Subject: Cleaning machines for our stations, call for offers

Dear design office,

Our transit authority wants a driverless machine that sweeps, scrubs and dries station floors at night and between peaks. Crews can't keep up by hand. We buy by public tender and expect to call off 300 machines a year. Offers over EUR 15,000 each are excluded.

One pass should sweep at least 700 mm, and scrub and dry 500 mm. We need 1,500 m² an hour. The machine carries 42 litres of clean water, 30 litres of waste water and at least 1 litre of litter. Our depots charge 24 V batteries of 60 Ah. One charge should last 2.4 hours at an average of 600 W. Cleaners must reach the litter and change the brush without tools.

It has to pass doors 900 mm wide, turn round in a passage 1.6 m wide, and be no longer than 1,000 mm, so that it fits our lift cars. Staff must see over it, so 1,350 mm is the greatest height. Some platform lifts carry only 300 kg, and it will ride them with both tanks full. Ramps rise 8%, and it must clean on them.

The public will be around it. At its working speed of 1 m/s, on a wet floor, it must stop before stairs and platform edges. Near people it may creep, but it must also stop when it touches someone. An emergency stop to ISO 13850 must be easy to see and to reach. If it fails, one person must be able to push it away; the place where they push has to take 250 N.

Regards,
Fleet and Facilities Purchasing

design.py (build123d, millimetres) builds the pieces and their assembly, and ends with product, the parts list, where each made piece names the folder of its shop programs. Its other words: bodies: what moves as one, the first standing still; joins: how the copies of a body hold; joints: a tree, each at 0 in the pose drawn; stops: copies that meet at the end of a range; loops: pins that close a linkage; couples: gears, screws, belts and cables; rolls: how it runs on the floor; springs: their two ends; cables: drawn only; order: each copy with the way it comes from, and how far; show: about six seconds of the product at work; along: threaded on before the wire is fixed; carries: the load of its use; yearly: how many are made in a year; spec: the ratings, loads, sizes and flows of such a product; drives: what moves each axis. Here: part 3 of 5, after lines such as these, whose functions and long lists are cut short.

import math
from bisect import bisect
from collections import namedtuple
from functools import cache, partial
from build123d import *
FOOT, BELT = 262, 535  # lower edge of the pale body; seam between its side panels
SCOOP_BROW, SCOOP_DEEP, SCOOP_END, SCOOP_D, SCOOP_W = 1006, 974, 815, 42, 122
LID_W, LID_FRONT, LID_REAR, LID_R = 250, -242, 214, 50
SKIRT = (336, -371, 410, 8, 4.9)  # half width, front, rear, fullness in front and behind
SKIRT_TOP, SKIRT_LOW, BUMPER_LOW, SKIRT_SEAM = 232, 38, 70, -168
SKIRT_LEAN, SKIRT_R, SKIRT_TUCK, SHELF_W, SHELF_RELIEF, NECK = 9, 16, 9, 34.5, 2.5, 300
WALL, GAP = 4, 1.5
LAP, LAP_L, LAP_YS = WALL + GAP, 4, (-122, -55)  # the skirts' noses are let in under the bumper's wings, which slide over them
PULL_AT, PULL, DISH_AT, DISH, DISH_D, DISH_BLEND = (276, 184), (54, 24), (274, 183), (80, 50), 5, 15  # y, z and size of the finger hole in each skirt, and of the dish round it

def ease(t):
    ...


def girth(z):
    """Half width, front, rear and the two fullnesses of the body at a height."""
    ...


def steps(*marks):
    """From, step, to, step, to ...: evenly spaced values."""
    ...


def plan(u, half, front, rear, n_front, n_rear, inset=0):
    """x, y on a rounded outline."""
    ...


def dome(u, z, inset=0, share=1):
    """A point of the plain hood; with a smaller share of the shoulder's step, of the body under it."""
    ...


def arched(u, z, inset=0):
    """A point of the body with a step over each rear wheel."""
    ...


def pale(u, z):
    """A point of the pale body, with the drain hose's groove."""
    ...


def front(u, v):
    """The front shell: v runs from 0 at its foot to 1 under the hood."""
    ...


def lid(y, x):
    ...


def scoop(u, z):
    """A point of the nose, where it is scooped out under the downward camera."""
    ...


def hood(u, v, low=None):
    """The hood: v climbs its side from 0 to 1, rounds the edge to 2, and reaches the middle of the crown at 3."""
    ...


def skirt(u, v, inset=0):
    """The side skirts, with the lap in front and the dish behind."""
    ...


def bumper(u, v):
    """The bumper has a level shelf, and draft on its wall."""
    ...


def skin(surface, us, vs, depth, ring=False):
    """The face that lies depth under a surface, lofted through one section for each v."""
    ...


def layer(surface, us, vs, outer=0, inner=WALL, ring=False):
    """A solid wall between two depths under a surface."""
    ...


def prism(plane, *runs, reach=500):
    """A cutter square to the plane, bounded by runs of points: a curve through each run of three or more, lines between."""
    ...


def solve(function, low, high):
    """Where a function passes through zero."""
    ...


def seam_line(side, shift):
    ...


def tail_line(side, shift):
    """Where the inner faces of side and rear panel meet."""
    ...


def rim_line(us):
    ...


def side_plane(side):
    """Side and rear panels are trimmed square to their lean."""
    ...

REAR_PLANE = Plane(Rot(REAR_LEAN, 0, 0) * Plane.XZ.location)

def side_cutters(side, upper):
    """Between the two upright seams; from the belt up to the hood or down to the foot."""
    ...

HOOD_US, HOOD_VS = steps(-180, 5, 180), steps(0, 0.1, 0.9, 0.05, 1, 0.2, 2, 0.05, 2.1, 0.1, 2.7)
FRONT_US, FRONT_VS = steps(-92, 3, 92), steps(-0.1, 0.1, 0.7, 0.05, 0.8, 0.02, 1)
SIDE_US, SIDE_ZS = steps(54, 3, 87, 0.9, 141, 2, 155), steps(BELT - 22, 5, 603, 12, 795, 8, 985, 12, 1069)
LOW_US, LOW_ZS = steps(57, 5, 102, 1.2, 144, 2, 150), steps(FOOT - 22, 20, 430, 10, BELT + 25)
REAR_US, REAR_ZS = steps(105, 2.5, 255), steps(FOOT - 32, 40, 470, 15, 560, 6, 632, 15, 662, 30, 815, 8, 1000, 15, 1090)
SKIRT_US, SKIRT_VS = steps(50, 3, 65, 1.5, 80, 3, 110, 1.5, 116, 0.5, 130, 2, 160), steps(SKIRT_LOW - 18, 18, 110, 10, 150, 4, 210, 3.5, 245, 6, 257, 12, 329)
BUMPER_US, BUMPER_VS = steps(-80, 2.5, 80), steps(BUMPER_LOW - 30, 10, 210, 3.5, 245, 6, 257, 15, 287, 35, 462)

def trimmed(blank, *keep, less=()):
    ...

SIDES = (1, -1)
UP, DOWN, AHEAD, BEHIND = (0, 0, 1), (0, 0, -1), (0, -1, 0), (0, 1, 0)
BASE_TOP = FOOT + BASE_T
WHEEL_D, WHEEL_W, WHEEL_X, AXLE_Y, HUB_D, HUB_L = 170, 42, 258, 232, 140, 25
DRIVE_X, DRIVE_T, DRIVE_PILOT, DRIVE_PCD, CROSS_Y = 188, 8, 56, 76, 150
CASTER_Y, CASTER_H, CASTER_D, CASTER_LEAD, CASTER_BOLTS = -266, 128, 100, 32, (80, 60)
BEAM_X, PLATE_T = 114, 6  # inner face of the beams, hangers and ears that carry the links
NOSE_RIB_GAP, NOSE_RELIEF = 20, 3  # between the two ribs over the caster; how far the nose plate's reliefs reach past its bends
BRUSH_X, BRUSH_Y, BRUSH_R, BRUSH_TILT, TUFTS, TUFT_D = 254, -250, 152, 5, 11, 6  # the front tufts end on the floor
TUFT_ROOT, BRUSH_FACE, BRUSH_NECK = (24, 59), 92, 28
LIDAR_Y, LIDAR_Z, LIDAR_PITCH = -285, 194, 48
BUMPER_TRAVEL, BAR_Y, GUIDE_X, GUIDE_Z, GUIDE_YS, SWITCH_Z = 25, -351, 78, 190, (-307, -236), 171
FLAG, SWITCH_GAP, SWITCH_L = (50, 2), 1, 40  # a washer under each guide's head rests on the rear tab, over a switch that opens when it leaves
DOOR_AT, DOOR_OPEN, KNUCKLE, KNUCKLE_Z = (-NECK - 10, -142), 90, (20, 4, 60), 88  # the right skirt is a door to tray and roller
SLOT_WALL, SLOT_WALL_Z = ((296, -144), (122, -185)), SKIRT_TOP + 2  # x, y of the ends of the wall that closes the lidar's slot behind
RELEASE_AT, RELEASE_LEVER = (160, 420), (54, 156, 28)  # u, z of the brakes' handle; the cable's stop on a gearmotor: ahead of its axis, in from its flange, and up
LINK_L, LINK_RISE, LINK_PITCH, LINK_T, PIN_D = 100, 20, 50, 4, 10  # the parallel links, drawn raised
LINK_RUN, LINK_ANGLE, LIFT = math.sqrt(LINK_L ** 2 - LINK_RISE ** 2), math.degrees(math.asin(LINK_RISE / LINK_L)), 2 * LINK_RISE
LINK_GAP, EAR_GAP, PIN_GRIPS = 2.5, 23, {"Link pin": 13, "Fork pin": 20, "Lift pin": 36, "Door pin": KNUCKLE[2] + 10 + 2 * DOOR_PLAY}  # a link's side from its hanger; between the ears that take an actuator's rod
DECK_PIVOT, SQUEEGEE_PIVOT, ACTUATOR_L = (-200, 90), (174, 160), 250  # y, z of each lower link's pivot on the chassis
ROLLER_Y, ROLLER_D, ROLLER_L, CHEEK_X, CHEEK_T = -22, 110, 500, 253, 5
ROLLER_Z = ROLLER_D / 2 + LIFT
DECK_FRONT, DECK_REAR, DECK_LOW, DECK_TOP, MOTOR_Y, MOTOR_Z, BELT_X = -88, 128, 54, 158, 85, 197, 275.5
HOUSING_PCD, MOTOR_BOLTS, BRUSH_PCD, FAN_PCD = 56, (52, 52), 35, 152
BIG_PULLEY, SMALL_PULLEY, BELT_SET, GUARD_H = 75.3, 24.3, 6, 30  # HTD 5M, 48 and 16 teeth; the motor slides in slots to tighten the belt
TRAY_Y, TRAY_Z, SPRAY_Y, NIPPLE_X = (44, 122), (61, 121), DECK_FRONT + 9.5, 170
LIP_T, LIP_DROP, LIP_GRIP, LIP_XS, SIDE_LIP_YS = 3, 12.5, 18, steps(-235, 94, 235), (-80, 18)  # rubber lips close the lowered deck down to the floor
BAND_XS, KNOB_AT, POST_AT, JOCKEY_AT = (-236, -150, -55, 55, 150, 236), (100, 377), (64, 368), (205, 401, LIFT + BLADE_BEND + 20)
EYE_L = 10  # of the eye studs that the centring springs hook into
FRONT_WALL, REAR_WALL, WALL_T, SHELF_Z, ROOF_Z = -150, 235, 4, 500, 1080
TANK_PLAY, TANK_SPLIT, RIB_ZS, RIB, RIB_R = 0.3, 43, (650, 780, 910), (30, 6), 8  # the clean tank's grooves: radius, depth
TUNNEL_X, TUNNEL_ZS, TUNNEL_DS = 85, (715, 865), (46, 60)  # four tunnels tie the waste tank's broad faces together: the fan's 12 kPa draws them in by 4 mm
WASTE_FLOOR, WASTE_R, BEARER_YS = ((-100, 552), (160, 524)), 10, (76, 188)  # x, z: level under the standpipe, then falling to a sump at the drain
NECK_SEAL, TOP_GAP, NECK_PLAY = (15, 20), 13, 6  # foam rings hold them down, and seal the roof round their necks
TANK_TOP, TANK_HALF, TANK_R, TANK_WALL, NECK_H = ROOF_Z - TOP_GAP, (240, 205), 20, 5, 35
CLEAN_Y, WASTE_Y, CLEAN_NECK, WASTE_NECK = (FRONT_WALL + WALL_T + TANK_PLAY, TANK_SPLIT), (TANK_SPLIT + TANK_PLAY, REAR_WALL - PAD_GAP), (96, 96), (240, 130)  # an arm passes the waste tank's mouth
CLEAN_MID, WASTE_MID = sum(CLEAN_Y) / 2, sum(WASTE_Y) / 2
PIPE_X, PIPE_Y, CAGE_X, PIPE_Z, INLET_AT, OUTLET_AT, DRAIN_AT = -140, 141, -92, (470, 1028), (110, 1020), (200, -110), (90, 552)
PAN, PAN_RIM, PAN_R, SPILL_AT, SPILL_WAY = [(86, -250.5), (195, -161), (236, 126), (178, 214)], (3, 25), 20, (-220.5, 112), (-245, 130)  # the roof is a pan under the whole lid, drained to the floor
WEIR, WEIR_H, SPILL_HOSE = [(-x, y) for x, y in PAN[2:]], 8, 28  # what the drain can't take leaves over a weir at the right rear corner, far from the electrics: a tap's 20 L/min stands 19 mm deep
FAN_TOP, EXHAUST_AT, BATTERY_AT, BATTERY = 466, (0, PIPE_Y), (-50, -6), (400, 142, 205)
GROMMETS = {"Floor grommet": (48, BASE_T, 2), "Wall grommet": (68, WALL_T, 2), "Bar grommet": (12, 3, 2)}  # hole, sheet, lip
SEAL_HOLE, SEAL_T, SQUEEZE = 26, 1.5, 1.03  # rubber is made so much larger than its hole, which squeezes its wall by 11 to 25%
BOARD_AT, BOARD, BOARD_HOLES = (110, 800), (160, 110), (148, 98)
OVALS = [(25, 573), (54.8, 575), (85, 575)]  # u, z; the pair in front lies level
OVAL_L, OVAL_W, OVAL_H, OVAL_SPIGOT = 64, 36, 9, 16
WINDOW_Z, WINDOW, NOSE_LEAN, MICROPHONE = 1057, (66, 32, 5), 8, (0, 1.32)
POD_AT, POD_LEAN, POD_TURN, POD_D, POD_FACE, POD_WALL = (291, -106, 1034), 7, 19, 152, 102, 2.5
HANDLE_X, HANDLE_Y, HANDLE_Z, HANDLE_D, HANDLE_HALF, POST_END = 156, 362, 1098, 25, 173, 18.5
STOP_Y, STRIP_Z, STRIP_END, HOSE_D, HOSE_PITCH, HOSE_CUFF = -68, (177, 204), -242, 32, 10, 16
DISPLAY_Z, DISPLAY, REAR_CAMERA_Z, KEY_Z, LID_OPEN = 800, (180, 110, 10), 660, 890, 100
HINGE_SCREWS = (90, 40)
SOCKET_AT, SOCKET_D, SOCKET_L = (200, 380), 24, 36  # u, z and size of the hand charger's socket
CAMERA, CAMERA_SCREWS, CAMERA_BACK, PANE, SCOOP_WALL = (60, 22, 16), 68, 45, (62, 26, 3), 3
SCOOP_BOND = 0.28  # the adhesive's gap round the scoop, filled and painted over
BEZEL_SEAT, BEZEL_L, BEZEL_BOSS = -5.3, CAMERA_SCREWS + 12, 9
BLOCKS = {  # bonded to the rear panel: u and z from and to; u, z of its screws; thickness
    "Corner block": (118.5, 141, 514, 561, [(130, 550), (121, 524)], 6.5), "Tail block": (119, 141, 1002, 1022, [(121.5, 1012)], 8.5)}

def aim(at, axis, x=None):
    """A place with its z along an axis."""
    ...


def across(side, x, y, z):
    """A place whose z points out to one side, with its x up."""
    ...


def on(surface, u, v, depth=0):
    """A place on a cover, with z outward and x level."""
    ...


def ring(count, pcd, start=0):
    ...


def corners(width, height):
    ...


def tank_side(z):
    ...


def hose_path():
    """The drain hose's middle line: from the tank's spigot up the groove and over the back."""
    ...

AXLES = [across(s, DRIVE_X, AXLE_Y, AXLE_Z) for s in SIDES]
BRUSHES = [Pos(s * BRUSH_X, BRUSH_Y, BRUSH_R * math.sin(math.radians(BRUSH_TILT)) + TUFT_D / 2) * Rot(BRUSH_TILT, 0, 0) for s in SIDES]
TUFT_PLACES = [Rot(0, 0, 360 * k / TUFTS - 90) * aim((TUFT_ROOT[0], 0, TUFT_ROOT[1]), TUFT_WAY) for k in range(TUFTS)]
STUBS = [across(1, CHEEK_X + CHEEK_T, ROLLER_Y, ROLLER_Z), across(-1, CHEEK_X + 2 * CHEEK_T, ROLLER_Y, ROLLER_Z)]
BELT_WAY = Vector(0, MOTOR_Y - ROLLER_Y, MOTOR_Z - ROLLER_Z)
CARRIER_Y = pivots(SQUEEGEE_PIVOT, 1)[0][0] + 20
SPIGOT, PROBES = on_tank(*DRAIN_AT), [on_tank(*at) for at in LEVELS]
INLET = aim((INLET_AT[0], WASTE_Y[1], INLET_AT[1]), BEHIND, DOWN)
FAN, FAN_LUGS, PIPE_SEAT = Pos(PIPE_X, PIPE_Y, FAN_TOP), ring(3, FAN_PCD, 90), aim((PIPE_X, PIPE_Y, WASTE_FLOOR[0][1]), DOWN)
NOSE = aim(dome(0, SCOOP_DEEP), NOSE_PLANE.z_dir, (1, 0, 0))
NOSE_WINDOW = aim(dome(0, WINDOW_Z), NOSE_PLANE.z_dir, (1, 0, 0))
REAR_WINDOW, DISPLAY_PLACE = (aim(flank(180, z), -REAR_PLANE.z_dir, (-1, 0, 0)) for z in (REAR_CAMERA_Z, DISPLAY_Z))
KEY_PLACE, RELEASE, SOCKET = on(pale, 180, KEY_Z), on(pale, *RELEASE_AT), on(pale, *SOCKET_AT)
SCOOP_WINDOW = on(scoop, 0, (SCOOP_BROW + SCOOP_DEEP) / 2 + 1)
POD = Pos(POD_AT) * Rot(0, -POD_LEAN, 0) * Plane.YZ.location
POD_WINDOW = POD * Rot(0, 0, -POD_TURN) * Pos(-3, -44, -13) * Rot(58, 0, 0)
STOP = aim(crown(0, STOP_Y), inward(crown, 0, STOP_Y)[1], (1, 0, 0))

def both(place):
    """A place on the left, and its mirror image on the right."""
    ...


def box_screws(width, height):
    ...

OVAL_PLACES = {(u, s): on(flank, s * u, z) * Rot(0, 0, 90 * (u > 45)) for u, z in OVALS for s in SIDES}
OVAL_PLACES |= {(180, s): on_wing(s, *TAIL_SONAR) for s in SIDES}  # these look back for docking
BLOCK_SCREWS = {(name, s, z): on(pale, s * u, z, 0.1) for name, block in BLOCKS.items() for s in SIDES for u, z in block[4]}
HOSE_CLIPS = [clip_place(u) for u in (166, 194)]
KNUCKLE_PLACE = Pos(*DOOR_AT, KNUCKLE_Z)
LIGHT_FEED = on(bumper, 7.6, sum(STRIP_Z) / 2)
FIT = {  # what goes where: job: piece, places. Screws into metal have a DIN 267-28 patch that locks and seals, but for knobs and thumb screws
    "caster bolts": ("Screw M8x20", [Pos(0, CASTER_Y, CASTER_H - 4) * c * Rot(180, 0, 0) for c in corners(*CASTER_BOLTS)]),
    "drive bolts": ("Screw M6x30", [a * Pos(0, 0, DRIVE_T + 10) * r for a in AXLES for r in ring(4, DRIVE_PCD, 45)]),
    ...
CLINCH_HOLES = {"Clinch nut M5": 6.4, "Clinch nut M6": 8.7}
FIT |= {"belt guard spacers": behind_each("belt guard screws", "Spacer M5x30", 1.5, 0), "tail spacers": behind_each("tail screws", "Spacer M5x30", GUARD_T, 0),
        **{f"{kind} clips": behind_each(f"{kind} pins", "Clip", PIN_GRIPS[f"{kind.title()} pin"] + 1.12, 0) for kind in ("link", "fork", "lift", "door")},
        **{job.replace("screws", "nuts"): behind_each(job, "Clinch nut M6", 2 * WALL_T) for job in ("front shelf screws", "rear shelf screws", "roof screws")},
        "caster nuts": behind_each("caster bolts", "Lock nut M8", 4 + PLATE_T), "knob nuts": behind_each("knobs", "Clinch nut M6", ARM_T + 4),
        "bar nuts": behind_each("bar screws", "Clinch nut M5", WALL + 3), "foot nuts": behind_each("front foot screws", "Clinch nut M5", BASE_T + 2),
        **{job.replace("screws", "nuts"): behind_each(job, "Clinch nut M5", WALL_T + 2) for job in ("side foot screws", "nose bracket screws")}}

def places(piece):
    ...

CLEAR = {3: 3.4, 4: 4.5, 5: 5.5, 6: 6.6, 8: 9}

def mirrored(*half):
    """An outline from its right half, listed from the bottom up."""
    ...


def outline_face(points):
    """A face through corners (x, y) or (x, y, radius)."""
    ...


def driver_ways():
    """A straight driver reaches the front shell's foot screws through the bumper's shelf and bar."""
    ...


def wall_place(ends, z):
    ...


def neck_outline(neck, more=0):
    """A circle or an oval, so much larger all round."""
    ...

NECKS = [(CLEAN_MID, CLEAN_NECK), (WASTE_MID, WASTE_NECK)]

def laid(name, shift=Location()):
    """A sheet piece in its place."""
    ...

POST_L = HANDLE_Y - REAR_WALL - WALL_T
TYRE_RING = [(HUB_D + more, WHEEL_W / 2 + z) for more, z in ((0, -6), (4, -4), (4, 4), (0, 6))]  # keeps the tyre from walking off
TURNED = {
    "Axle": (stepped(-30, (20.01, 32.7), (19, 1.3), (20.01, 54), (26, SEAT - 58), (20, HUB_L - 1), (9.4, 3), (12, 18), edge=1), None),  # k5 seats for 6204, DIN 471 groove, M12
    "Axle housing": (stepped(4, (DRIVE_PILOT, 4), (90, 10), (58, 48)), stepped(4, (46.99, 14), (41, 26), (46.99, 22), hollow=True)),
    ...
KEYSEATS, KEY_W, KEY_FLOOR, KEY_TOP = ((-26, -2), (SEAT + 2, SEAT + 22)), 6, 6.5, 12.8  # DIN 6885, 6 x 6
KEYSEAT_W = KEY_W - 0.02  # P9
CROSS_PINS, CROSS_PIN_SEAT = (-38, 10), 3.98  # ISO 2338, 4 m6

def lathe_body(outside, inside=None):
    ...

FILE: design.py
def make_axle():
    with BuildPart() as axle:
        add(lathe_body(*TURNED["Axle"]))
        with BuildSketch(Plane.YZ.offset(KEY_FLOOR)):
            for z0, z1 in KEYSEATS:
                with Locations((0, (z0 + z1) / 2)):
                    SlotOverall(z1 - z0, KEYSEAT_W, rotation=90)
        extrude(amount=5, mode=Mode.SUBTRACT)
    return axle.part


def make_axle_housing():
    with BuildPart() as housing:
        add(lathe_body(*TURNED["Axle housing"]))
        with Locations(*[Pos(0, 0, DRIVE_T + 5) * r for r in ring(4, DRIVE_PCD, 45)]):
            Cylinder(CLEAR[6] / 2, 10, mode=Mode.SUBTRACT)
    return housing.part


def make_wheel_hub():
    with BuildPart() as hub:
        add(lathe_body(*TURNED["Wheel hub"]))
        Box(KEY_TOP, KEY_W, HUB_L, align=(Align.MIN, Align.CENTER, Align.MIN), mode=Mode.SUBTRACT)
    return hub.part


def make_roller_housing():
    with BuildPart() as housing:
        add(lathe_body(*TURNED["Roller housing"]))
        with Locations(*[Pos(0, 0, 2.5) * r for r in ring(3, HOUSING_PCD)]):
            Cylinder(CLEAR[5] / 2, 5, mode=Mode.SUBTRACT)
    return housing.part


def make_roller_shaft():
    with BuildPart() as shaft:
        add(lathe_body(*TURNED["Roller shaft"]))
        with Locations(*[Pos(0, 0, z) * Rot(90, 0, 0) for z in CROSS_PINS]):
            Cylinder(CROSS_PIN_SEAT / 2, 20, mode=Mode.SUBTRACT)
    return shaft.part


def make_brush_hub():
    with BuildPart() as hub:
        add(lathe_body(*TURNED["Brush hub"]))
        add([at * lathe_body([(0.2, -0.29 * TUFT_D), (TUFT_D, 0), (TUFT_D, 30)]) for at in TUFT_PLACES], mode=Mode.SUBTRACT)
        with Locations(BRUSHES[0].inverse() * FIT["hub set screws"][1][0]):
            Cylinder(2.5, BRUSH_NECK - 4, mode=Mode.SUBTRACT)
    return hub.part


def make_link_pin():
    return lathe_body(*TURNED["Link pin"])


def make_fork_pin():
    return lathe_body(*TURNED["Fork pin"])


def make_lift_pin():
    return lathe_body(*TURNED["Lift pin"])


def make_door_pin():
    return lathe_body(*TURNED["Door pin"])


def make_handle_post():
    with BuildPart() as post:
        add(lathe_body(*TURNED["Handle post"]))
        with Locations(Pos(0, 0, POST_L) * Rot(0, 90, 0)):
            Cylinder(HANDLE_D / 2 + 0.05, 50, mode=Mode.SUBTRACT)
    return post.part


# ======== Sawn tubes: diameter, wall, length
ON_END = (Align.CENTER, Align.CENTER, Align.MIN)
TUBES = {"Handle bar": (HANDLE_D, 2, 2 * HANDLE_HALF), "Standpipe": (40, 2, PIPE_Z[1] - PIPE_Z[0]), "Hose port": (38, 2, 40), "Water nipple": (8, 1, 25), "Drain nipple": (25, 1.5, 25), "Door knuckle": KNUCKLE}
SPRAY_BAR, JET_XS, JET_D = (15, 1.5, 3), steps(-175, 50, 175), 1  # 0.3 L/min stands 90 mm high over these jets, so all run on a slope; in a turn they stay inside the squeegee's track


def make_tube(d, wall, length):
    with BuildPart() as tube:
        with BuildSketch():
            Circle(d / 2)
            Circle(d / 2 - wall, mode=Mode.SUBTRACT)
        extrude(amount=length)
    return tube.part


HANDLE_HOLES = [Pos(0, 0, HANDLE_HALF + s * HANDLE_X) * Rot(90, 0, 0) for s in SIDES]


def make_handle_bar():
    """The posts' bolts pass through it."""
    with BuildPart() as bar:
        add(make_tube(*TUBES["Handle bar"]))
        with Locations(*HANDLE_HOLES):
            Cylinder(4.1, HANDLE_D + 2, mode=Mode.SUBTRACT)
    return bar.part


def pan_corners():
    """The middle line of the pan's rim, from one end of the weir round to the other."""
    return [WEIR[1], *PAN[::-1], *[(-x, y) for x, y in PAN[:-1]]]

def make_pan_rim():
    """Flat bar on edge, bent to a hoop and seal-welded to the roof."""
    with BuildPart() as hoop:
        with BuildLine():
            FilletPolyline(*pan_corners(), radius=PAN_R)
        with BuildSketch(Plane((*pan_corners()[0], 0), (0, 1, 0), (1, 0, 0))):
            Rectangle(*PAN_RIM)
        sweep()
    return hoop.part


CUP_FLATS, CUP_ZS = 46, (-50, -26)


def make_drive_cup():
    """A hexagon that plugs into the roller's core."""
    with BuildPart() as cup:
        with BuildSketch(Plane.XY.offset(CUP_ZS[0])):
            RegularPolygon(CUP_FLATS / 2, 6, major_radius=False)
            Circle(6.01, mode=Mode.SUBTRACT)
        extrude(amount=CUP_ZS[1] - CUP_ZS[0])
        with Locations(Pos(0, 0, CROSS_PINS[0]) * Rot(90, 0, 0)):
            Cylinder(2, 60, mode=Mode.SUBTRACT)
    return cup.part


def make_spray_bar():
    size, wall, r = SPRAY_BAR
    with BuildPart() as bar:
        with BuildSketch(Plane.YZ):
            RectangleRounded(size, size, r)
            RectangleRounded(size - 2 * wall, size - 2 * wall, r - wall, mode=Mode.SUBTRACT)
        extrude(amount=CHEEK_X, both=True)
        with Locations(*[(x, 0, -size / 2) for x in JET_XS]):
            Cylinder(JET_D / 2, 6, mode=Mode.SUBTRACT)
        with Locations((NIPPLE_X, 0, size / 2)):
            Cylinder(3, 6, mode=Mode.SUBTRACT)
    return bar.part


SPRINGS = {"Bumper spring": (1.2, 18, 6, 56, GUIDE_YS[0] - BAR_Y - 3, "closed"),  # wire, outside, coils, free and fitted length, ends
           "Centring spring": (1.3, 17, 12, 40, POST_AT[1] - 2.5 - CARRIER_Y - PLATE_T - EYE_L, "hooks")}


def make_spring(name):
    wire, outside, _, _, fitted, _ = SPRINGS[name]
    return make_tube(outside, wire, fitted)


def make_controller_board():
    with BuildPart() as board:
        with BuildSketch():
            Rectangle(*BOARD)
            with Locations(*corners(*BOARD_HOLES)):
                Circle(1.6, mode=Mode.SUBTRACT)
        extrude(amount=1.6)
    return board.part


# ======== Covers: formed from ABS sheet, trimmed on the router and drilled in a jig
def cutter(place, width, height, r, reach=30):
    with BuildPart(mode=Mode.PRIVATE) as opening:
        with BuildSketch(Plane(place)):
            RectangleRounded(width, height, r)
        extrude(amount=reach, both=True)
    return opening.part


def outline_cutter(place, points, reach):
    with BuildPart(mode=Mode.PRIVATE) as opening:
        with BuildSketch(Plane(place)):
            add(outline_face(points))
        extrude(amount=reach, both=True)
    return opening.part


def splined(body):
    """The same body in splines, for cutting a sculpted wall."""
    return body.solid().transform_geometry(Matrix())


def drills(holes):
    """Cutters for holes (place on the outer face, diameter, countersink)."""
    cone = lambda d, sink: [(d, -14), (d, (d - sink) / 2), (sink + 2, 1), (sink + 2, 3)] if sink else [(d, -14), (d, 8)]
    return [at * (splined(lathe_body(cone(d, sink))) if sink else lathe_body(cone(d, 0))) for at, d, sink in holes]


def panel_holes(side, upper):
    screws = [at * Pos(0, 0, 0.1) for at in FIT["panel screws"][1] if at.position.X * side > 0 and (at.position.Z > BELT) == upper]
    return [(at, CLEAR[4], 9.2) for at in screws] + [(OVAL_PLACES[OVALS[2][0], side], OVAL_SPIGOT + 0.2, 0)] * upper


def lid_opening(less=0):
    return cutter(Pos(0, (LID_FRONT + LID_REAR) / 2, 1160), LID_W - 2 * less, LID_REAR - LID_FRONT - 2 * less, LID_R - less, 45)


def nose_opening(less=0):
    top, low = ((NOSE.inverse() * Pos(dome(0, z))).position.Y for z in (SCOOP_BROW + 10 - less, SCOOP_END - 18 + less))
    return outline_cutter(NOSE * Pos(0, 0, -20), mirrored((0.78 * SCOOP_W - less, low, 45 - less), (1.13 * SCOOP_W - less, top, 16 - less)), 50)


def hinge_holes(on_lid):
    return [(at * Pos(0, 0, -3.2), CLEAR[4], 0) for at in FIT["hinge screws"][1] if (at.position.Y < LID_REAR) == on_lid]


def hood_holes():
    posts = [(aim(dome(s * solve(lambda u: HANDLE_X - dome(u, HANDLE_Z)[0], 100, 180), HANDLE_Z), BEHIND), 22.5, 0) for s in SIDES]
    pods = [(at, 100, 0) for at in both(on(dome, 64.6, 1022))]  # the pods' cameras reach through these
    return [*posts, *pods, *hinge_holes(False), (on(hood, *MICROPHONE), 4, 0)]


def make_hood():
    return trimmed(layer(hood, HOOD_US, HOOD_VS, ring=True), less=[lid_opening(), nose_opening(), cutter(NOSE_WINDOW, *WINDOW), *drills(hood_holes())])


LID_XS, LID_YS = steps(-150, 300, 150), steps(LID_FRONT - 25, 11, LID_REAR + 25)


def finger_notch():
    return cutter(Pos(0, LID_FRONT, 1150), 34, 26, 12.9)


def lid_holes():
    return [*hinge_holes(True), (STOP, 22.3, 0)]  # IEC 60947-5-1 panel hole


def make_lid():
    return trimmed(layer(lid, LID_YS, LID_XS), lid_opening(1), less=[finger_notch(), *drills(lid_holes())])


def front_holes():
    return [(at, OVAL_SPIGOT + 0.2, 0) for (u, _), at in OVAL_PLACES.items() if u < 70]


def make_front_shell():
    ahead = prism(Plane.YZ, seam_line(1, -GAP / 2), [(0, -400, 1040), (0, -400, 240)])
    return trimmed(layer(front, FRONT_US, FRONT_VS), ahead, cutter(Pos(0, 0, FOOT + 500), 900, 900, 1, 500), less=drills(front_holes()))


def side_grid(side, upper):
    surface, us, zs = (pale, SIDE_US, SIDE_ZS) if upper else (arched, LOW_US, LOW_ZS)
    return surface, [side * u for u in us][::side], zs


def hose_slot():
    return cutter(aim((290, DRAIN_AT[0] + 1, 577), side_plane(1).z_dir, BEHIND), 44, 82, 21.9, 45)


def make_side_panel(side, upper):
    slot = [hose_slot()] if upper and side > 0 else []
    return trimmed(layer(*side_grid(side, upper)), *side_cutters(side, upper), less=[*slot, *drills(panel_holes(side, upper))])


def rear_cutters():
    foot = [(x, girth(FOOT)[2], FOOT) for x in (-400, 400)]
    return prism(REAR_PLANE, tail_line(1, 0.3), tail_line(-1, 0.3)[::-1]), prism(REAR_PLANE, rim_line(steps(115, 5, 245)), foot)


def rear_openings():
    return cutter(DISPLAY_PLACE, *DISPLAY), cutter(REAR_WINDOW, *WINDOW)


def rear_holes():
    return [*[(at * Pos(0, 0, -20), 6, 0) for at in HOSE_CLIPS], (KEY_PLACE, 16.2, 0), (RELEASE, 16.2, 0), (SOCKET, SOCKET_D + 0.5, 0)]


def make_rear_panel():
    return trimmed(layer(pale, REAR_US, REAR_ZS), *rear_cutters(), less=[*rear_openings(), *drills(rear_holes())])


def bumper_cutter(longer=0):
    """Its shelf is cut back for the stroke, round the cables and the lidar."""
    rear = SKIRT_SEAM + longer
    return outline_cutter(Pos(0, 0, BUMPER_LOW + 100), mirrored((360, -400), (360, rear), (290, rear), (290, -196, 12), (38, -232), (38, -342, 20)), 100)


def bumper_holes():
    return [(at, CLEAR[5], 0) for at in FIT["bar screws"][1]] + [(at, 14, 0) for at in driver_ways()] + [(LIGHT_FEED, 5, 0)]


def make_bumper():
    return trimmed(layer(bumper, BUMPER_US, BUMPER_VS), bumper_cutter(), less=drills(bumper_holes()))


def shelf_edge(u):
    """x, y of a skirt's inner edge; along the side it stands back for the brackets."""
    return plan(u, *SKIRT, SHELF_W - SHELF_RELIEF * ease((132 - abs(u)) / 21))


def skirt_cutters(side):
    """The outline from the side, with the step and notch at its front; the shelf's edge from above; the finger hole in the side, towards the rear."""
    outline = [(SKIRT_SEAM - LAP_L, BUMPER_LOW), (-124, BUMPER_LOW - 3), (-114, BUMPER_LOW + 1, 8), (-96, BUMPER_LOW + 1, 6), (-96, 52, 4), (-62, SKIRT_LOW, 50), (356, SKIRT_LOW, 16), (358, 120, 30), (378, 150, 20), (378, 260), (SKIRT_SEAM - LAP_L, 260)]
    place = Pos(side * 300, 0, 0) * Plane.YZ.location
    edge = [shelf_edge(side * u) for u in steps(54, 3, 141)]
    far = [(side * 350, 390), (side * 350, edge[0][1])]
    shelf = prism(Plane.XY, [(*p, 0) for p in edge], [(edge[-1][0], 390, 0)], [(*p, 0) for p in far])
    return outline_cutter(place, outline, 120), shelf, cutter(place * Pos(*PULL_AT), *PULL, PULL[1] / 2 - 0.1, 120)


def skirt_grid(side):
    return [side * u for u in SKIRT_US][::side], SKIRT_VS


def make_skirt(side):
    *keep, opening = skirt_cutters(side)
    return trimmed(layer(skirt, *skirt_grid(side)), *keep, less=[opening])


# ======== Tanks: rotomoulded
def necked(body, middle, neck, inset):
    """A tank's body with its neck, blended at root and rim."""
    top = TANK_TOP - inset
    with BuildPart(mode=Mode.PRIVATE) as tank:
        add(body)
        extrude(Pos(0, middle, top) * neck_outline(neck, -inset), NECK_H, dir=UP)
        fillet(tank.faces().filter_by(Plane.XY).filter_by_position(Axis.Z, top - 1, top + 1)[0].inner_wires().edges(), 3 + inset)
        fillet(tank.faces().sort_by(Axis.Z)[-1].edges(), 8 - inset)
    return tank.part


def clean_body(inset=0):
    (low, high), (rib_r, rib_d) = TANK_HALF, RIB
    with BuildPart(mode=Mode.PRIVATE) as tank:
        with BuildSketch(Plane.XZ.offset(-CLEAN_MID)):
            add(outline_face(mirrored((low - inset, SHELF_Z + inset), (high - inset, TANK_TOP - inset))))
        extrude(amount=CLEAN_Y[1] - CLEAN_MID - inset, both=True)
        fillet(tank.edges(), TANK_R - inset)
        with BuildSketch(Plane.YZ):
            with Locations(*[(y + way * (rib_r - rib_d), z) for y, way in zip(CLEAN_Y, (-1, 1)) for z in RIB_ZS]):
                Circle(rib_r + inset)
        extrude(amount=low, both=True, mode=Mode.SUBTRACT)
        fillet([e for groove in tank.faces(Select.LAST).filter_by(lambda f: min(abs(f.center().Z - z) for z in RIB_ZS) < 1 and f.bounding_box().size.Z < 2 * (rib_r + inset)) for e in groove.edges()], RIB_R - inset)
    return necked(tank.part, CLEAN_MID, CLEAN_NECK, inset)


def waste_body(inset=0):
    half, r, (waist, mouth) = WASTE_Y[1] - WASTE_MID, WASTE_R + 2, TUNNEL_DS
    (_, land), (_, sump) = WASTE_FLOOR
    outline = [(-tank_side(land), land, r), *[(*kink, 200) for kink in WASTE_FLOOR], (tank_side(sump), sump, r), (TANK_HALF[1], TANK_TOP, r), (-TANK_HALF[1], TANK_TOP, r)]
    tunnel = lathe_body([(mouth + 2 * inset, -half), (waist + 2 * inset, 0), (mouth + 2 * inset, half)])
    with BuildPart(mode=Mode.PRIVATE) as tank:
        with BuildSketch(Plane.XZ.offset(inset - WASTE_Y[1])):
            add(outline_face(outline))
            if inset:
                offset(amount=-inset)
        extrude(amount=2 * (half - inset))
        fillet(tank.faces().filter_by(Plane.XZ).edges(), WASTE_R - inset)
        add([aim((s * TUNNEL_X, WASTE_MID, z), BEHIND) * tunnel for s in SIDES for z in TUNNEL_ZS], mode=Mode.SUBTRACT)
        fillet([edge for face in tank.faces().filter_by(Plane.XZ) for edge in face.inner_wires().edges()], RIB_R - inset)
    return necked(tank.part, WASTE_MID, WASTE_NECK, inset)


def tank_mouth(waste):
    middle, neck = NECKS[waste]
    return Solid.extrude(Pos(0, middle, TANK_TOP + NECK_H - 7) * neck_outline(neck, -10), (0, 0, 14))


def tank_holes(waste):
    seals = [(at, SEAL_HOLE, 0) for at in FIT["tank seals"][1] if (at.position.Y > TANK_SPLIT) == waste]
    return seals + [(SPIGOT, 26, 0), (PIPE_SEAT, 48, 0), (INLET, 44, 0)] * waste


def make_tank(waste):
    body = waste_body if waste else clean_body
    with BuildPart() as tank:
        add(body())
        add([body(TANK_WALL), tank_mouth(waste)], mode=Mode.SUBTRACT)
        add(drills(tank_holes(waste)), mode=Mode.SUBTRACT)
    return tank.part


# ======== Small housings: moulded in ABS
def tapered(place, width, height, r, depth, taper):
    with BuildPart(mode=Mode.PRIVATE) as body:
        with BuildSketch(Plane(place)):
            RectangleRounded(width, height, r)
        extrude(amount=depth, taper=taper)
    return body.part


def sight(window):
    """The core for a camera's opening in a slanted wall: it draws along z, toward the inside."""
    upright = aim(window.position + (0, 0, 11), UP, window.x_axis.direction)
    return tapered(upright, 54, 17 * window.z_axis.direction.Z, 3, -28, -1.5)


def scoop_skin(depth):
    return NOSE.inverse() * skin(scoop, steps(-39, 1.5, -10.5, 3.5, 10.5, 1.5, 39), steps(SCOOP_END - 42, 12, 953, 2.5, SCOOP_BROW + 32), depth)


def scoop_plan():
    """The scoop's outline and window, as a prism."""
    return NOSE.inverse() * nose_opening(SCOOP_BOND) - sight(NOSE.inverse() * SCOOP_WINDOW)


def make_nose_scoop():
    """Bonded flush into the hood and painted with it: the forming tool can't draw the brow."""
    with BuildPart() as nose:
        add(scoop_plan())
        split(bisect_by=scoop_skin(0), keep=Keep.BOTTOM)
        split(bisect_by=scoop_skin(SCOOP_WALL), keep=Keep.TOP)
    return nose.part


def pod_body(wall):
    """The left pod's cone and the notch for its window, a wall's depth under their faces."""
    slim = 2.15 * wall
    cone = [(POD_D + 2.5 - slim, -80), (POD_D - slim, -52), (POD_D - 14 - slim, -29 - wall / 4), (POD_FACE + 6 - slim, -3 - 0.7 * wall), (POD_FACE - wall, -wall)]
    notch = tapered(POD.inverse() * POD_WINDOW * Pos(0, 22, -wall), 74 + 2 * wall, 76 + 2 * wall, 8 + wall, 80, -3)
    return trimmed(splined(lathe_body(cone)), less=[notch])


def pod_seat():
    return POD.inverse() * skin(dome, steps(36, 3, 93), steps(920, 15, 1145), -0.12)


@cache
def make_pod(side):
    if side < 0:
        return mirror(make_pod(1), Plane.YZ)
    with BuildPart() as pod:
        add(pod_body(0))
        add([pod_body(POD_WALL), sight(POD.inverse() * POD_WINDOW)], mode=Mode.SUBTRACT)
        split(bisect_by=pod_seat(), keep=Keep.TOP)
    return pod.part


def make_camera_bezel():
    """Goes into a cover's window from inside and holds the pane; the rear one holds its camera too."""
    (width, height, r), seat = WINDOW, Pos(0, 0, BEZEL_SEAT)
    with BuildPart() as bezel:
        add([tapered(seat, width - 0.1, height - 0.1, r, 4.8, 1), tapered(seat, BEZEL_L, height - 0.1, r, -2.5, 1)])
        with BuildSketch(Plane(seat)):
            with GridLocations(CAMERA_SCREWS, 0, 2, 1):
                Circle(3.2)
        extrude(amount=-BEZEL_BOSS, taper=1)
        add([tapered(seat, PANE[0] + 0.1, PANE[1] + 0.1, PANE[2], 5.5, -1), tapered(seat, 54, 18, 3, -3, -1)], mode=Mode.SUBTRACT)
        with Locations(*[(s * CAMERA_SCREWS / 2, 0, BEZEL_SEAT - BEZEL_BOSS) for s in SIDES]):
            Cylinder(1.15, BEZEL_BOSS - 1.5, align=ON_END, mode=Mode.SUBTRACT)
    return bezel.part


def make_pane():
    with BuildPart() as pane:
        with BuildSketch():
            RectangleRounded(*PANE)
        extrude(amount=2)
    return pane.part


def make_oval_housing():
    with BuildPart() as housing:
        for z, less in ((0, 0), (1.2, 0.2), (3, 6), (OVAL_H, 9)):
            with BuildSketch(Plane.XY.offset(z)):
                SlotOverall(OVAL_L - less, OVAL_W - less)
        loft(ruled=True)
        with BuildSketch():
            Circle(OVAL_SPIGOT / 2)
        extrude(amount=-6, taper=1)
        with BuildSketch(Plane.XY.offset(2)):
            SlotOverall(OVAL_L - 13, OVAL_W - 13)
        extrude(amount=OVAL_H, taper=-1.5, mode=Mode.SUBTRACT)
        with BuildSketch(Plane.XY.offset(-6)):
            Circle(6)
        extrude(amount=8, taper=-1, mode=Mode.SUBTRACT)
    return housing.part


@cache
def make_block(name, side):
    """Sintered nylon, for the panel screws at the tightly curved rear corners."""
    if side < 0:
        return mirror(make_block(name, 1), Plane.YZ)
    u0, u1, z0, z1, screws, t = BLOCKS[name]
    seats = [BLOCK_SCREWS[name, 1, z] * lathe_body([(5, -14), (5, 0)]) for _, z in screws]  # for M4 heat-set inserts
    return trimmed(layer(pale, steps(u0, 1.5, u1), steps(z0, 6, z1), WALL + 0.12, WALL + t), less=seats)


# ======== Bought parts, by their outsides
def rod(d, low, high, x=0, y=0):
    return Pos(x, y, low) * Solid.make_cylinder(d / 2, high - low)


def block(width, depth, low, high, x=0, y=0):
    return Pos(x - width / 2, y - depth / 2, low) * Solid.make_box(width, depth, high - low)


def hexagon(flats, low, high):
    return Solid.extrude(Face(Wire.make_polygon([r.position + (0, 0, low) for r in ring(6, flats / math.cos(math.pi / 6))])), (0, 0, high - low))


def unit(*solids, less=()):
    with BuildPart() as part:
        add(solids)
        if less:
            add(less, mode=Mode.SUBTRACT)
    return part.part


def each(spots, solid):
    return [at * solid for at in spots]


CROSSWISE, LENGTHWISE = Rot(0, 90, 0), Rot(-90, 0, 0)  # z along x; z along y
KEYS = {3: 2, 4: 3, 5: 4, 6: 5, 8: 6}


def screw(d, length, *head, key=0):
    """ISO 4762, or with another head."""
    head = head or [(1.5 * d + 1, 0), (1.5 * d + 1, 0.9 * d), (1.3 * d + 1, d)]
    shank = [(0.8 * d, -length), (d, 0.6 - length), (d, min(0, head[0][1]))]
    return unit(lathe_body(shank + [p for p in head if p != shank[-1]]), less=[hexagon(key or KEYS[d], head[-1][1] - 0.4 * d, 9)])


def button_screw(d, length):
    return screw(d, length, (1.9 * d, 0), (1.9 * d, 0.08 * d), (1.6 * d, 0.3 * d), (0.8 * d, 0.55 * d), key=0.6 * d)


def flat_screw(length):
    return screw(4, length, (4, -2.48), (8.96, 0), key=2.5)


def pan_screw(d, length):
    return screw(d, length, (1.88 * d, 0), (1.88 * d, 0.45 * d), (1.2 * d, 0.8 * d), key=0.5 * d)


def nut(d, flats, height, insert=0):
    return unit(hexagon(flats, 0, height), rod(0.9 * flats, 0, height + insert), less=[rod(d, 0, 20)])


def washer(bore, outside, t):
    return unit(rod(outside, 0, t), less=[rod(bore, 0, t)])


def clinch_nut(d, outside, height):
    return unit(rod(outside, 0, height), rod(CLINCH_HOLES[f"Clinch nut M{d}"], -0.9, 0), less=[rod(d, -1, height)])


def gland(d, neck, flats, cap, height, bore):
    return unit(lathe_body([(d, -8), (d, 0), (neck, 0), (neck, 5.5), (cap, 5.5), (cap, height - 5), (neck, height)]), hexagon(flats, 0, 3.5), less=[rod(bore, -8, height)])


def spacer(d, length, stud):
    return unit(hexagon(d + 2.5 + 0.5 * (d > 3), -length, 0), rod(d, -length - stud, -length), less=[rod(d, -min(2.4 * d, length - 2), 0)])


def e_clip():
    return unit(washer(8, 16, 1), less=[block(8, 6.8, 0, 1, 5)])


def pivot_bush():
    return lathe_body([(11.4, -4), (12, -3.7), (12, 0), (18, 0), (18, 1.9)], [(PIN_D + 0.04, -4), (PIN_D + 0.04, 1.9)])


def barrel_sensor(behind, ahead):
    return unit(rod(12, -behind, ahead), hexagon(17, 0, 4))


def rubber_mount():
    height = SHELF_Z - 4 - FAN_TOP
    return unit(rod(15, 0, height), rod(4, height, height + 4), less=[rod(4, 0, 8)])


def star_knob():
    return unit(rod(6, -15, 0), rod(14, 0, 11), rod(32, 11, 20), less=each(ring(6, 37), rod(10, 8, 30)))


def spring_post():
    return unit(rod(5, -6, 31), hexagon(8, 0, 4), rod(8, 31, 33))


def spring_eye():
    return unit(rod(5, -PLATE_T, 0), hexagon(8, 0, 3), block(8, 2.5, 3, EYE_L), less=[Pos(0, 0, EYE_L - 3.5) * LENGTHWISE * rod(3.5, -2, 2)])


def side_lip():
    """Its channel grips a cheek's lower edge, about z = 0."""
    length = SIDE_LIP_YS[1] - SIDE_LIP_YS[0]
    return unit(block(CHEEK_T + 3, length, -2, 5.5), block(LIP_T, length, LIFT - DECK_LOW, -2), less=[block(CHEEK_T - 0.4, length, 0, 6)])


def brake_release():
    """A T-handle that is pulled and turned to lock; it draws both brakes' cables."""
    return unit(rod(16, -60, 0.05), rod(30, 0.05, 4), rod(10, 4, 18), Pos(0, 0, 22) * CROSSWISE * rod(14, -28, 28))


SHOULDERS = {"Guide screw": GUIDE_YS[1] + PLATE_T + FLAG[1] - BAR_Y - 3, "Swing screw": 12, "Jockey screw": 16}


def shoulder_screw(length):
    """ISO 7379; its shoulder stands on z = 0."""
    return unit(rod(8, -13, 0), rod(PIN_D - 0.02, 0, length), rod(16, length, length + 7), less=[hexagon(5, length + 3, length + 7)])


def key(length):
    return extrude(Plane.YZ.offset(KEY_FLOOR) * SlotOverall(length, KEY_W, rotation=90), KEY_W)


def traction_gearmotor():
    case = lathe_body([(72, -172), (76, -170), (76, -140), (80, -140), (80, -60), (90, -60), (90, 0), (DRIVE_PILOT, 0), (DRIVE_PILOT, 3.5)])
    reach, back_from, up = RELEASE_LEVER
    release = [block(6, 32, -back_from - 5, 5 - back_from, 0, reach - 10), block(4, 42, -back_from - 6, 6 - back_from, up - 2, reach - 15)]  # the brake's lever, and its cable's stop
    return unit(case, *release, less=[rod(36.2, -32.1, 0), rod(28, 0, 4), *each(ring(4, DRIVE_PCD, 45), rod(6, -16, 0))])


def traction_output():
    return unit(rod(36, -32, -0.1), less=[rod(20.03, -31, 0), block(KEY_TOP, KEY_W, -31, 0, KEY_TOP / 2)])


def tyre():
    return lathe_body([(WHEEL_D - 10, 0), (WHEEL_D, 5), (WHEEL_D, WHEEL_W - 5), (WHEEL_D - 10, WHEEL_W)], [(d + 0.2, z) for d, z in ((HUB_D, 0), *TYRE_RING, (HUB_D, WHEEL_W))])


def caster_plate():
    return unit(block(100, 80, CASTER_H - 4, CASTER_H), rod(62, CASTER_H - 14, CASTER_H), rod(20, CASTER_H - 22, CASTER_H), rod(30, CASTER_H - 25, CASTER_H - 22),
                less=each(corners(*CASTER_BOLTS), rod(9, CASTER_H - 4, CASTER_H)))


def caster_fork():
    top, axle = CASTER_H - 14.1, Pos(0, -CASTER_LEAD, CASTER_D / 2) * CROSSWISE
    leg = outline_face([(-CASTER_LEAD - 13, CASTER_D / 2 - 13, 10), (-CASTER_LEAD + 14, CASTER_D / 2 - 13, 10), (24, top - 22), (24, top), (-24, top), (-CASTER_LEAD - 13, 66, 20)])
    legs = [Solid.extrude(Plane.YZ.offset(x) * leg, (3, 0, 0)) for x in (-22, 19)]
    return unit(rod(66, top - 7.8, top), *legs, axle * rod(12, -22, 22), axle * hexagon(17, 22, 28), axle * hexagon(17, -28, -22), less=[rod(20.1, 100, CASTER_H)])


def caster_wheel():
    half = [(22, 18.8), (22, 13), (70, 13), (72, 16), (CASTER_D - 12, 16), (CASTER_D - 3, 12), (CASTER_D, 5)]
    return lathe_body([(d, -z) for d, z in half] + half[::-1], [(12.1, -18.8), (12.1, 18.8)])


def brush_gearmotor():
    return unit(rod(42, 0, 100), rod(25, -3, 0), less=[rod(10.1, -3, 12.1), *each(ring(4, BRUSH_PCD, 45), rod(4, 0, 9))])


def brush_shaft():
    return unit(rod(10, 56 - BRUSH_FACE, 12), less=[block(4, 10, -40, -11, 6), rod(5, -40, -22)])


def roller_brush():
    """Its sockets end 1 mm beyond the drive cups, which so hold it off the cheeks."""
    ends, deep = [Rot(turn, 0, 0) * Pos(0, 0, ROLLER_L / 2) for turn in (0, 180)], ROLLER_L / 2 - (CHEEK_X + 1.5 * CHEEK_T + CUP_ZS[0]) + 1
    sockets = [*each(ends, hexagon(CUP_FLATS + 0.3, -deep, 0)), *each(ends, lathe_body([(44, -7), (58, 0), (44, 7)]))]
    return unit(rod(ROLLER_D, -ROLLER_L / 2, ROLLER_L / 2), less=[rod(36, -ROLLER_L / 2, ROLLER_L / 2), *sockets])


def roller_motor():
    return unit(rod(72, -130, -9), block(64, 64, -9, 0), rod(40, 0, 3), less=[rod(10.1, -20.1, 3), *each(corners(*MOTOR_BOLTS), rod(5, -9, 0))])


BELT_AT = BELT_X - CHEEK_X - CHEEK_T  # along the roller's shaft


def roller_motor_shaft():
    return unit(rod(10, -20, CHEEK_T + BELT_AT + 7), less=[block(4, 10, 8, 40, 6.5)])


def pulley(d):
    """Between two flanges, about z = 0."""
    return lathe_body([(d + 6, -6), (d + 6, -5), (d, -5), (d, 5), (d + 6, 5), (d + 6, 6)])


def small_pulley():
    return unit(pulley(SMALL_PULLEY), rod(20, -14, -6), less=[rod(10.02, -14, 6), Pos(0, 0, -10) * CROSSWISE * rod(4, 0, 10)])


def collar(*more):
    """Pinned to the roller's shaft, against the outer bearing's inner ring."""
    return unit(rod(17, 5, 6), rod(26, 6, 14), *more, less=[rod(12.02, 0, 30), Pos(0, 0, CROSS_PINS[1]) * LENGTHWISE * rod(4, -45, 45)])


def belt():
    def hull(more):
        big, small = BIG_PULLEY / 2 + more, SMALL_PULLEY / 2 + more
        c = (big - small) / BELT_WAY.length
        s, far = math.sqrt(1 - c * c), BELT_WAY.length
        strands = outline_face([(big * c, -big * s), (far + small * c, -small * s), (far + small * c, small * s), (big * c, big * s)])
        return unit(rod(2 * big, -4.5, 4.5), rod(2 * small, -4.5, 4.5, far), Solid.extrude(Pos(0, 0, -4.5) * strands, (0, 0, 9)))
    return unit(hull(1.8), less=[hull(0)])


def actuator_case():
    """Its fork stands about z = 0."""
    fork = unit(CROSSWISE * rod(24, -10, 10), block(20, 24, -24, 0), less=[block(WALL_T + 0.6, 30, -17, 13), CROSSWISE * rod(PIN_D + 0.05, -10, 10)])
    return unit(fork, block(92, 40, -60, -20, 25), rod(32, -205, -60), rod(40, -135, -60, 48), less=[rod(20.1, -205, -116)])


def actuator_rod():
    return unit(rod(20, -12, ACTUATOR_L - 116.1), less=[CROSSWISE * rod(PIN_D + 0.05, -10, 10)])


def lidar():
    head = lathe_body([(58, 4), (58, 32), (54, 34), (54, 62), (48, 65)])
    return unit(block(62, 62, 0, 4), head, less=each(corners(LIDAR_PITCH, LIDAR_PITCH), rod(CLEAR[4], 0, 4)))


def camera():
    (width, height, depth), ear = CAMERA, 2.6 - BEZEL_BOSS
    return unit(block(width, height, -depth, 0), block(CAMERA_SCREWS + 7, 9, ear - 3, ear),
                less=[hole for s in SIDES for hole in (rod(3.2, -depth, 0, s * CAMERA_SCREWS / 2), rod(3, -depth, 6 - depth, s * CAMERA_BACK / 2))])


def ultrasonic_sensor():
    face = extrude(Plane.XY.offset(2) * SlotOverall(OVAL_L - 13.1, OVAL_W - 13.1), OVAL_H - 2)
    return unit(face, rod(10, -14, 2), less=[rod(14, OVAL_H - 0.4, OVAL_H, s * 12) for s in SIDES])

def light_strip():
    low, high = STRIP_Z
    ends = cutter(aim((0, STRIP_END - 100, (low + high) / 2), (1, 0, 0), BEHIND), 200, high - low, (high - low) / 2 - 0.1, 400)
    return trimmed(layer(bumper, steps(-57.5, 2.5, 57.5), steps(low - 27, 6, high + 3), -1.2, -0.05), ends)


def stop_switch():
    return unit(rod(22, -14, 0.05), rod(29, 0.05, 3), less=[rod(16.1, -5, 3)])


def key_switch():
    return unit(rod(16, -30, 0.05), rod(22, 0.05, 3), less=[block(2, 8, 1, 3)])


def charging_socket():
    """With its cap on."""
    return unit(rod(SOCKET_D, -SOCKET_L, 0.05), rod(SOCKET_D + 10, 0.05, 3), rod(SOCKET_D + 6, 3, 14))


def stop_contacts():
    return unit(hexagon(27, -16, -WALL - 0.3), block(30, 30, -42, -16), less=[rod(22, -16, 0)])


def stop_button():
    return lathe_body([(16, -2), (16, 7), (38, 9), (40, 11), (38, 14), (26, 16), (10, 16.8)])


def hinge_leaf(way):
    """Way 1 is the hood's leaf with the outer knuckles; way -1 the lid's, with a lug that ends its swing."""
    pin = Pos(0, 0, 6.5) * CROSSWISE
    holes = each([Pos(s * HINGE_SCREWS[0] / 2, way * HINGE_SCREWS[1] / 2, 3.2) for s in SIDES], lathe_body([(CLEAR[4], -4), (CLEAR[4], -2.23), (8.96, 0)]))
    knuckles = [(-55, -20.2), (20.2, 55)] if way > 0 else [(-20, 20)]
    solids = [block(110, 20, 0.1, 3.2, 0, way * 16.5), *[s for a, b in knuckles for s in (pin * rod(12, a, b), block(b - a, 7, 0.5, 3.2, (a + b) / 2, way * 3.5))]]
    if way > 0:
        return unit(*solids, pin * rod(6, -30, 30), less=holes)
    lug = Pos(0, 0, 6.5) * Rot(LID_OPEN, 0, 0) * block(40, 11, -3.3, 0, 0, 5.5)
    return unit(*solids, lug, less=[*holes, pin * rod(6.04, -20, 20)])


def display():
    width, height, r = DISPLAY
    return unit(cutter(Pos(0, 0, -9.9), width - 0.2, height - 0.2, r, 12.1), cutter(Pos(0, 0, 3.7), width + 12, height + 12, r + 6, 1.5))


def charge_plate():
    return unit(block(160, 40, 0, 2), block(124, 40, 2, 9), *[block(40, 26, 9, 11, s * 30) for s in SIDES], less=[rod(CLEAR[4], 0, 3, s * 72) for s in SIDES])


def battery():
    width, depth, height = BATTERY
    return unit(block(width, depth, 0, height), block(width + 44, 116, 0, 4), less=each(corners(width + 24, 90), rod(CLEAR[8], 0, 4)))


def electric_box(width, height, depth):
    fins = [block(4, height, depth - 6, depth, x) for x in steps(10 - width / 2, 10, width / 2 - 10)] if height > 80 else []
    return unit(block(width + 28, height, 0, 2), block(width, height, 2, depth), less=[*each(box_screws(width, height), rod(CLEAR[4], 0, 3)), *fins])


def suction_fan():
    """Bypass fan, with its outlet led through a silencer to the floor."""
    reach, low = EXHAUST_AT[0] - PIPE_X, BASE_TOP + 4 - FAN_TOP
    lugs = each(FAN_LUGS, unit(rod(18, -4, 0), block(20, 18, -4, 0, -10), less=[rod(CLEAR[4], -4, 0)]))
    case = lathe_body([(80, -140), (88, -134), (88, -70), (132, -64), (132, 0), (62, 0), (62, 16)])
    air = [rod(48, 0, 16), rod(56, -20, 16 - TANK_WALL), rod(120, -54, -12), Pos(0, 0, -34) * CROSSWISE * rod(38, 0, reach), rod(50, low, -14, reach)]
    return unit(case, *lugs, Pos(0, 0, -34) * CROSSWISE * rod(44, 0, reach), rod(76, low, -8, reach), less=air)


def pump():
    return unit(block(84, 72, 0, 5), block(40, 60, 5, 20), Pos(0, 0, 42) * LENGTHWISE * rod(56, -20, 65), block(60, 45, 12, 72, 0, -42.5), less=each(corners(72, 60), rod(CLEAR[5], 0, 5)))


def valve():
    return unit(block(58, 26, 0, 5), block(28, 44, 5, 28), rod(30, 28, 66), less=[rod(CLEAR[5], 0, 5, s * 23) for s in SIDES])


def strainer():
    return unit(lathe_body([(36, -100), (44, -94), (44, -50), (26, -46), (26, -8), (32, -8), (32, 0), (20, 0), (20, 10.6), (22, 10.6), (18, 15)]), block(46, 8, -32, -24, 23), less=[rod(10, -100, 15)])


def neck_layer(neck, more, low, high):
    return Solid.extrude(Pos(0, 0, low) * neck_outline(neck, more), (0, 0, high - low))


def mouth_lip(neck, flange, open_to):
    """A rubber lip with a bead, squeezed into a tank's mouth, under a flange."""
    plug, layer_at = -10 + neck[1] * (SQUEEZE - 1) / 3, partial(neck_layer, neck)
    return unit(layer_at(plug - 2, -12, -8), layer_at(plug + 0.7, -8, -5.5), layer_at(plug, -5.5, 0), layer_at(0, 0, flange), less=[layer_at(plug - 6.5, -12, open_to)])


def filler_cap():
    return unit(mouth_lip(CLEAN_NECK, 6, 0), block(72, 12, 6, 20), less=[rod(3, -1, 7, 0, 20)])


def neck_seal(neck):
    width, height = NECK_SEAL
    return unit(Solid.extrude(neck_outline(neck, NECK_PLAY + width) - neck_outline(neck, NECK_PLAY), (0, 0, -height)))


def grommet(hole, wall, bore, lip=3):
    """Rubber, with its flange on z = 0 and a barb behind the wall."""
    waist = hole * SQUEEZE
    return lathe_body([(hole - 2, -wall - 4), (waist + 2, -wall - 0.3), (waist, -wall - 0.3), (waist, 0), (hole + 6, 0), (hole + 6, lip)], [(bore, -wall - 4), (bore, lip)])


def cable_grommets(name):
    hole, wall, lip = GROMMETS[name]
    return each(places(name), grommet(hole, wall, hole - 4, lip))


def inlet_elbow():
    """From the tank's wall along z, then down along x."""
    with BuildPart() as elbow:
        with BuildLine():
            FilletPolyline((0, 0, 4), (0, 0, 36), (60, 0, 36), radius=26)
        with BuildSketch(Plane.XY.offset(4)):
            Circle(19)
            Circle(16.5, mode=Mode.SUBTRACT)
        sweep()
        add(lathe_body([(42, -24), (44 * SQUEEZE, -21), (44 * SQUEEZE, 0), (56, 0), (56, 4)], [(33, -24), (33, 4)]))
    return elbow.part


def debris_basket():
    """Pushed onto the inlet's end; it keeps back what the drain wouldn't pass."""
    slots = each(ring(24, 62), block(8, 4, -94, -34))
    return unit(lathe_body([(64, -100), (64, -28), (48, -22), (48, -8)]), less=[lathe_body([(61, -98.5), (61, -29), (44, -23), (44, -8)]), *slots])


def drain_spigot():
    return lathe_body([(25, -TANK_WALL), (26, 1 - TANK_WALL), (26, 0), (32, 0), (32, 3), (24 * SQUEEZE, 3), (24 * SQUEEZE, 15), (26, 15), (23, 18)], [(20, -TANK_WALL), (20, 18)])


def hose_clamp():
    return unit(rod(31.4, 0, 9), Pos(0, 19, 4.5) * CROSSWISE * rod(8, -10, 12), less=[rod(29.7, 0, 9)])


def level_probe():
    return unit(hexagon(26, 0, 8), rod(20, -12, 0), rod(8, -30, -12), rod(17, -72, -30))


def float_head():
    """Turns the air from the float's seat down into the standpipe."""
    case = lambda width, low, high: extrude(Plane.XY.offset(low) * Pos((PIPE_X + CAGE_X) / 2, 0) * SlotOverall(CAGE_X - PIPE_X + width, width), high - low)
    return unit(case(48, -18, 30), less=[case(42, 2, 27), rod(40.1, -18, 0, PIPE_X), rod(36, 0, 2, PIPE_X), rod(44.1, -18, -2, CAGE_X), rod(30, -2, 2, CAGE_X)])


def float_cage():
    slots = each([Rot(0, 0, a) for a in steps(0, 30, 150)], block(50, 7, -100, -20))
    return unit(rod(44, -110, -2), less=[rod(42, -108, -2), *slots])


def drain_hose():
    """Ribbed between two plain cuffs."""
    path = hose_path()
    ribs = int((path.length - 2 * HOSE_CUFF - 6) / HOSE_PITCH)
    marks = [(0, 30), (HOSE_CUFF, 30), *[(HOSE_CUFF + 6 + k * HOSE_PITCH / 2, HOSE_D if k % 2 else HOSE_D - 5) for k in range(2 * ribs)], (path.length - HOSE_CUFF, 30), (path.length, 30)]
    frames, x = [], Vector(BEHIND)
    for mm, _ in marks:
        at = path.location_at(mm / path.length)
        along = at.z_axis.direction
        x = (x - along * x.dot(along)).normalized()
        frames.append(Plane(at.position, x, along))
    wall = lambda ds: Shell.make_loft([Wire.make_circle(d / 2, frame) for frame, d in zip(frames, ds)], ruled=True).faces()
    ends = [Face(Wire.make_circle(15, frame), [Wire.make_circle(12.02, frame)]) for frame in (frames[0], frames[-1])]
    return Solid(Shell([*wall([d for _, d in marks]), *wall([24.04] * len(marks)), *ends])).fix()


def hose_plug():
    return lathe_body([(22, -HOSE_CUFF), (24 * SQUEEZE, 2 - HOSE_CUFF), (24 * SQUEEZE, 0), (34, 0), (34, 10), (28, 14)])


def handle_plug():
    bore = (HANDLE_D - 4) * SQUEEZE
    return lathe_body([(bore - 3, -12), (bore, -9), (bore, -8), (bore - 2, -8), (bore, -5), (bore, -4), (bore - 2, -4), (bore, -1), (bore, 0), (bore - 4, 0.8)])


def hose_clip():
    """A slit stud with a barb snaps into the panel."""
    stud = lathe_body([(4.6, -29), (7, -24.6), (7, -23.8), (5.9, -23.8), (5.9, -17)])
    return unit(LENGTHWISE * rod(37.8, -7, 7), stud, less=[LENGTHWISE * rod(HOSE_D + 0.2, -7, 7), block(27, 14, 0, 20), block(2, 8, -29, -19)])


if __name__ == "__main__":
    twin = lambda t, x: Pos(-2 * x - t, 0, 0)  # a plate's twin across the middle
    ears, lift_ears = ([Location(), twin(PLATE_T, x)] for x in (BEAM_X, EAR_GAP / 2))
    roller_axis, caster = across(1, -CHEEK_T / 2, ROLLER_Y, ROLLER_Z), Pos(0, CASTER_Y, 0)
    standpipe_top = Pos(0, PIPE_Y, PIPE_Z[1])
    copies = lambda spots, piece: [at * piece for at in spots]
    fitted = lambda name, piece: copies(places(name), piece)
    on_axles = lambda piece, *zs: copies([a * Pos(0, 0, z) for a in AXLES for z in zs], piece)
    on_stubs = lambda piece, *zs: copies([a * Pos(0, 0, z) for a in STUBS for z in zs], piece)
    on_brushes = lambda piece, z: copies([b * Pos(0, 0, z) for b in BRUSHES], piece)
    assembly = Compound(children=[
        laid("Base plate"),  # Base plate-1
        *[laid("Nose beam", at) for at in ears],  # Nose beam
        laid("Nose plate"),  # Nose plate-1
        *[laid("Nose rib", Pos(0, y)) for y in (0, NOSE_RIB_GAP + PLATE_T)],  # Nose rib
        *[laid("Drive plate", at) for at in (Location(), twin(DRIVE_T, DRIVE_X))],  # Drive plate
        laid("Cross plate"),  # Cross plate-1
        *[laid("Link hanger", at) for at in ears],  # Link hanger
        *[laid("Slot wall", wall_place([(s * x, y) for x, y in SLOT_WALL], SLOT_WALL_Z)) for s in SIDES],  # Slot wall
        KNUCKLE_PLACE * make_tube(*TUBES["Door knuckle"]),  # Door knuckle-1
        *on_axles(make_axle_housing(), 0),  # Axle housing
        *on_axles(make_axle(), 0),  # Axle
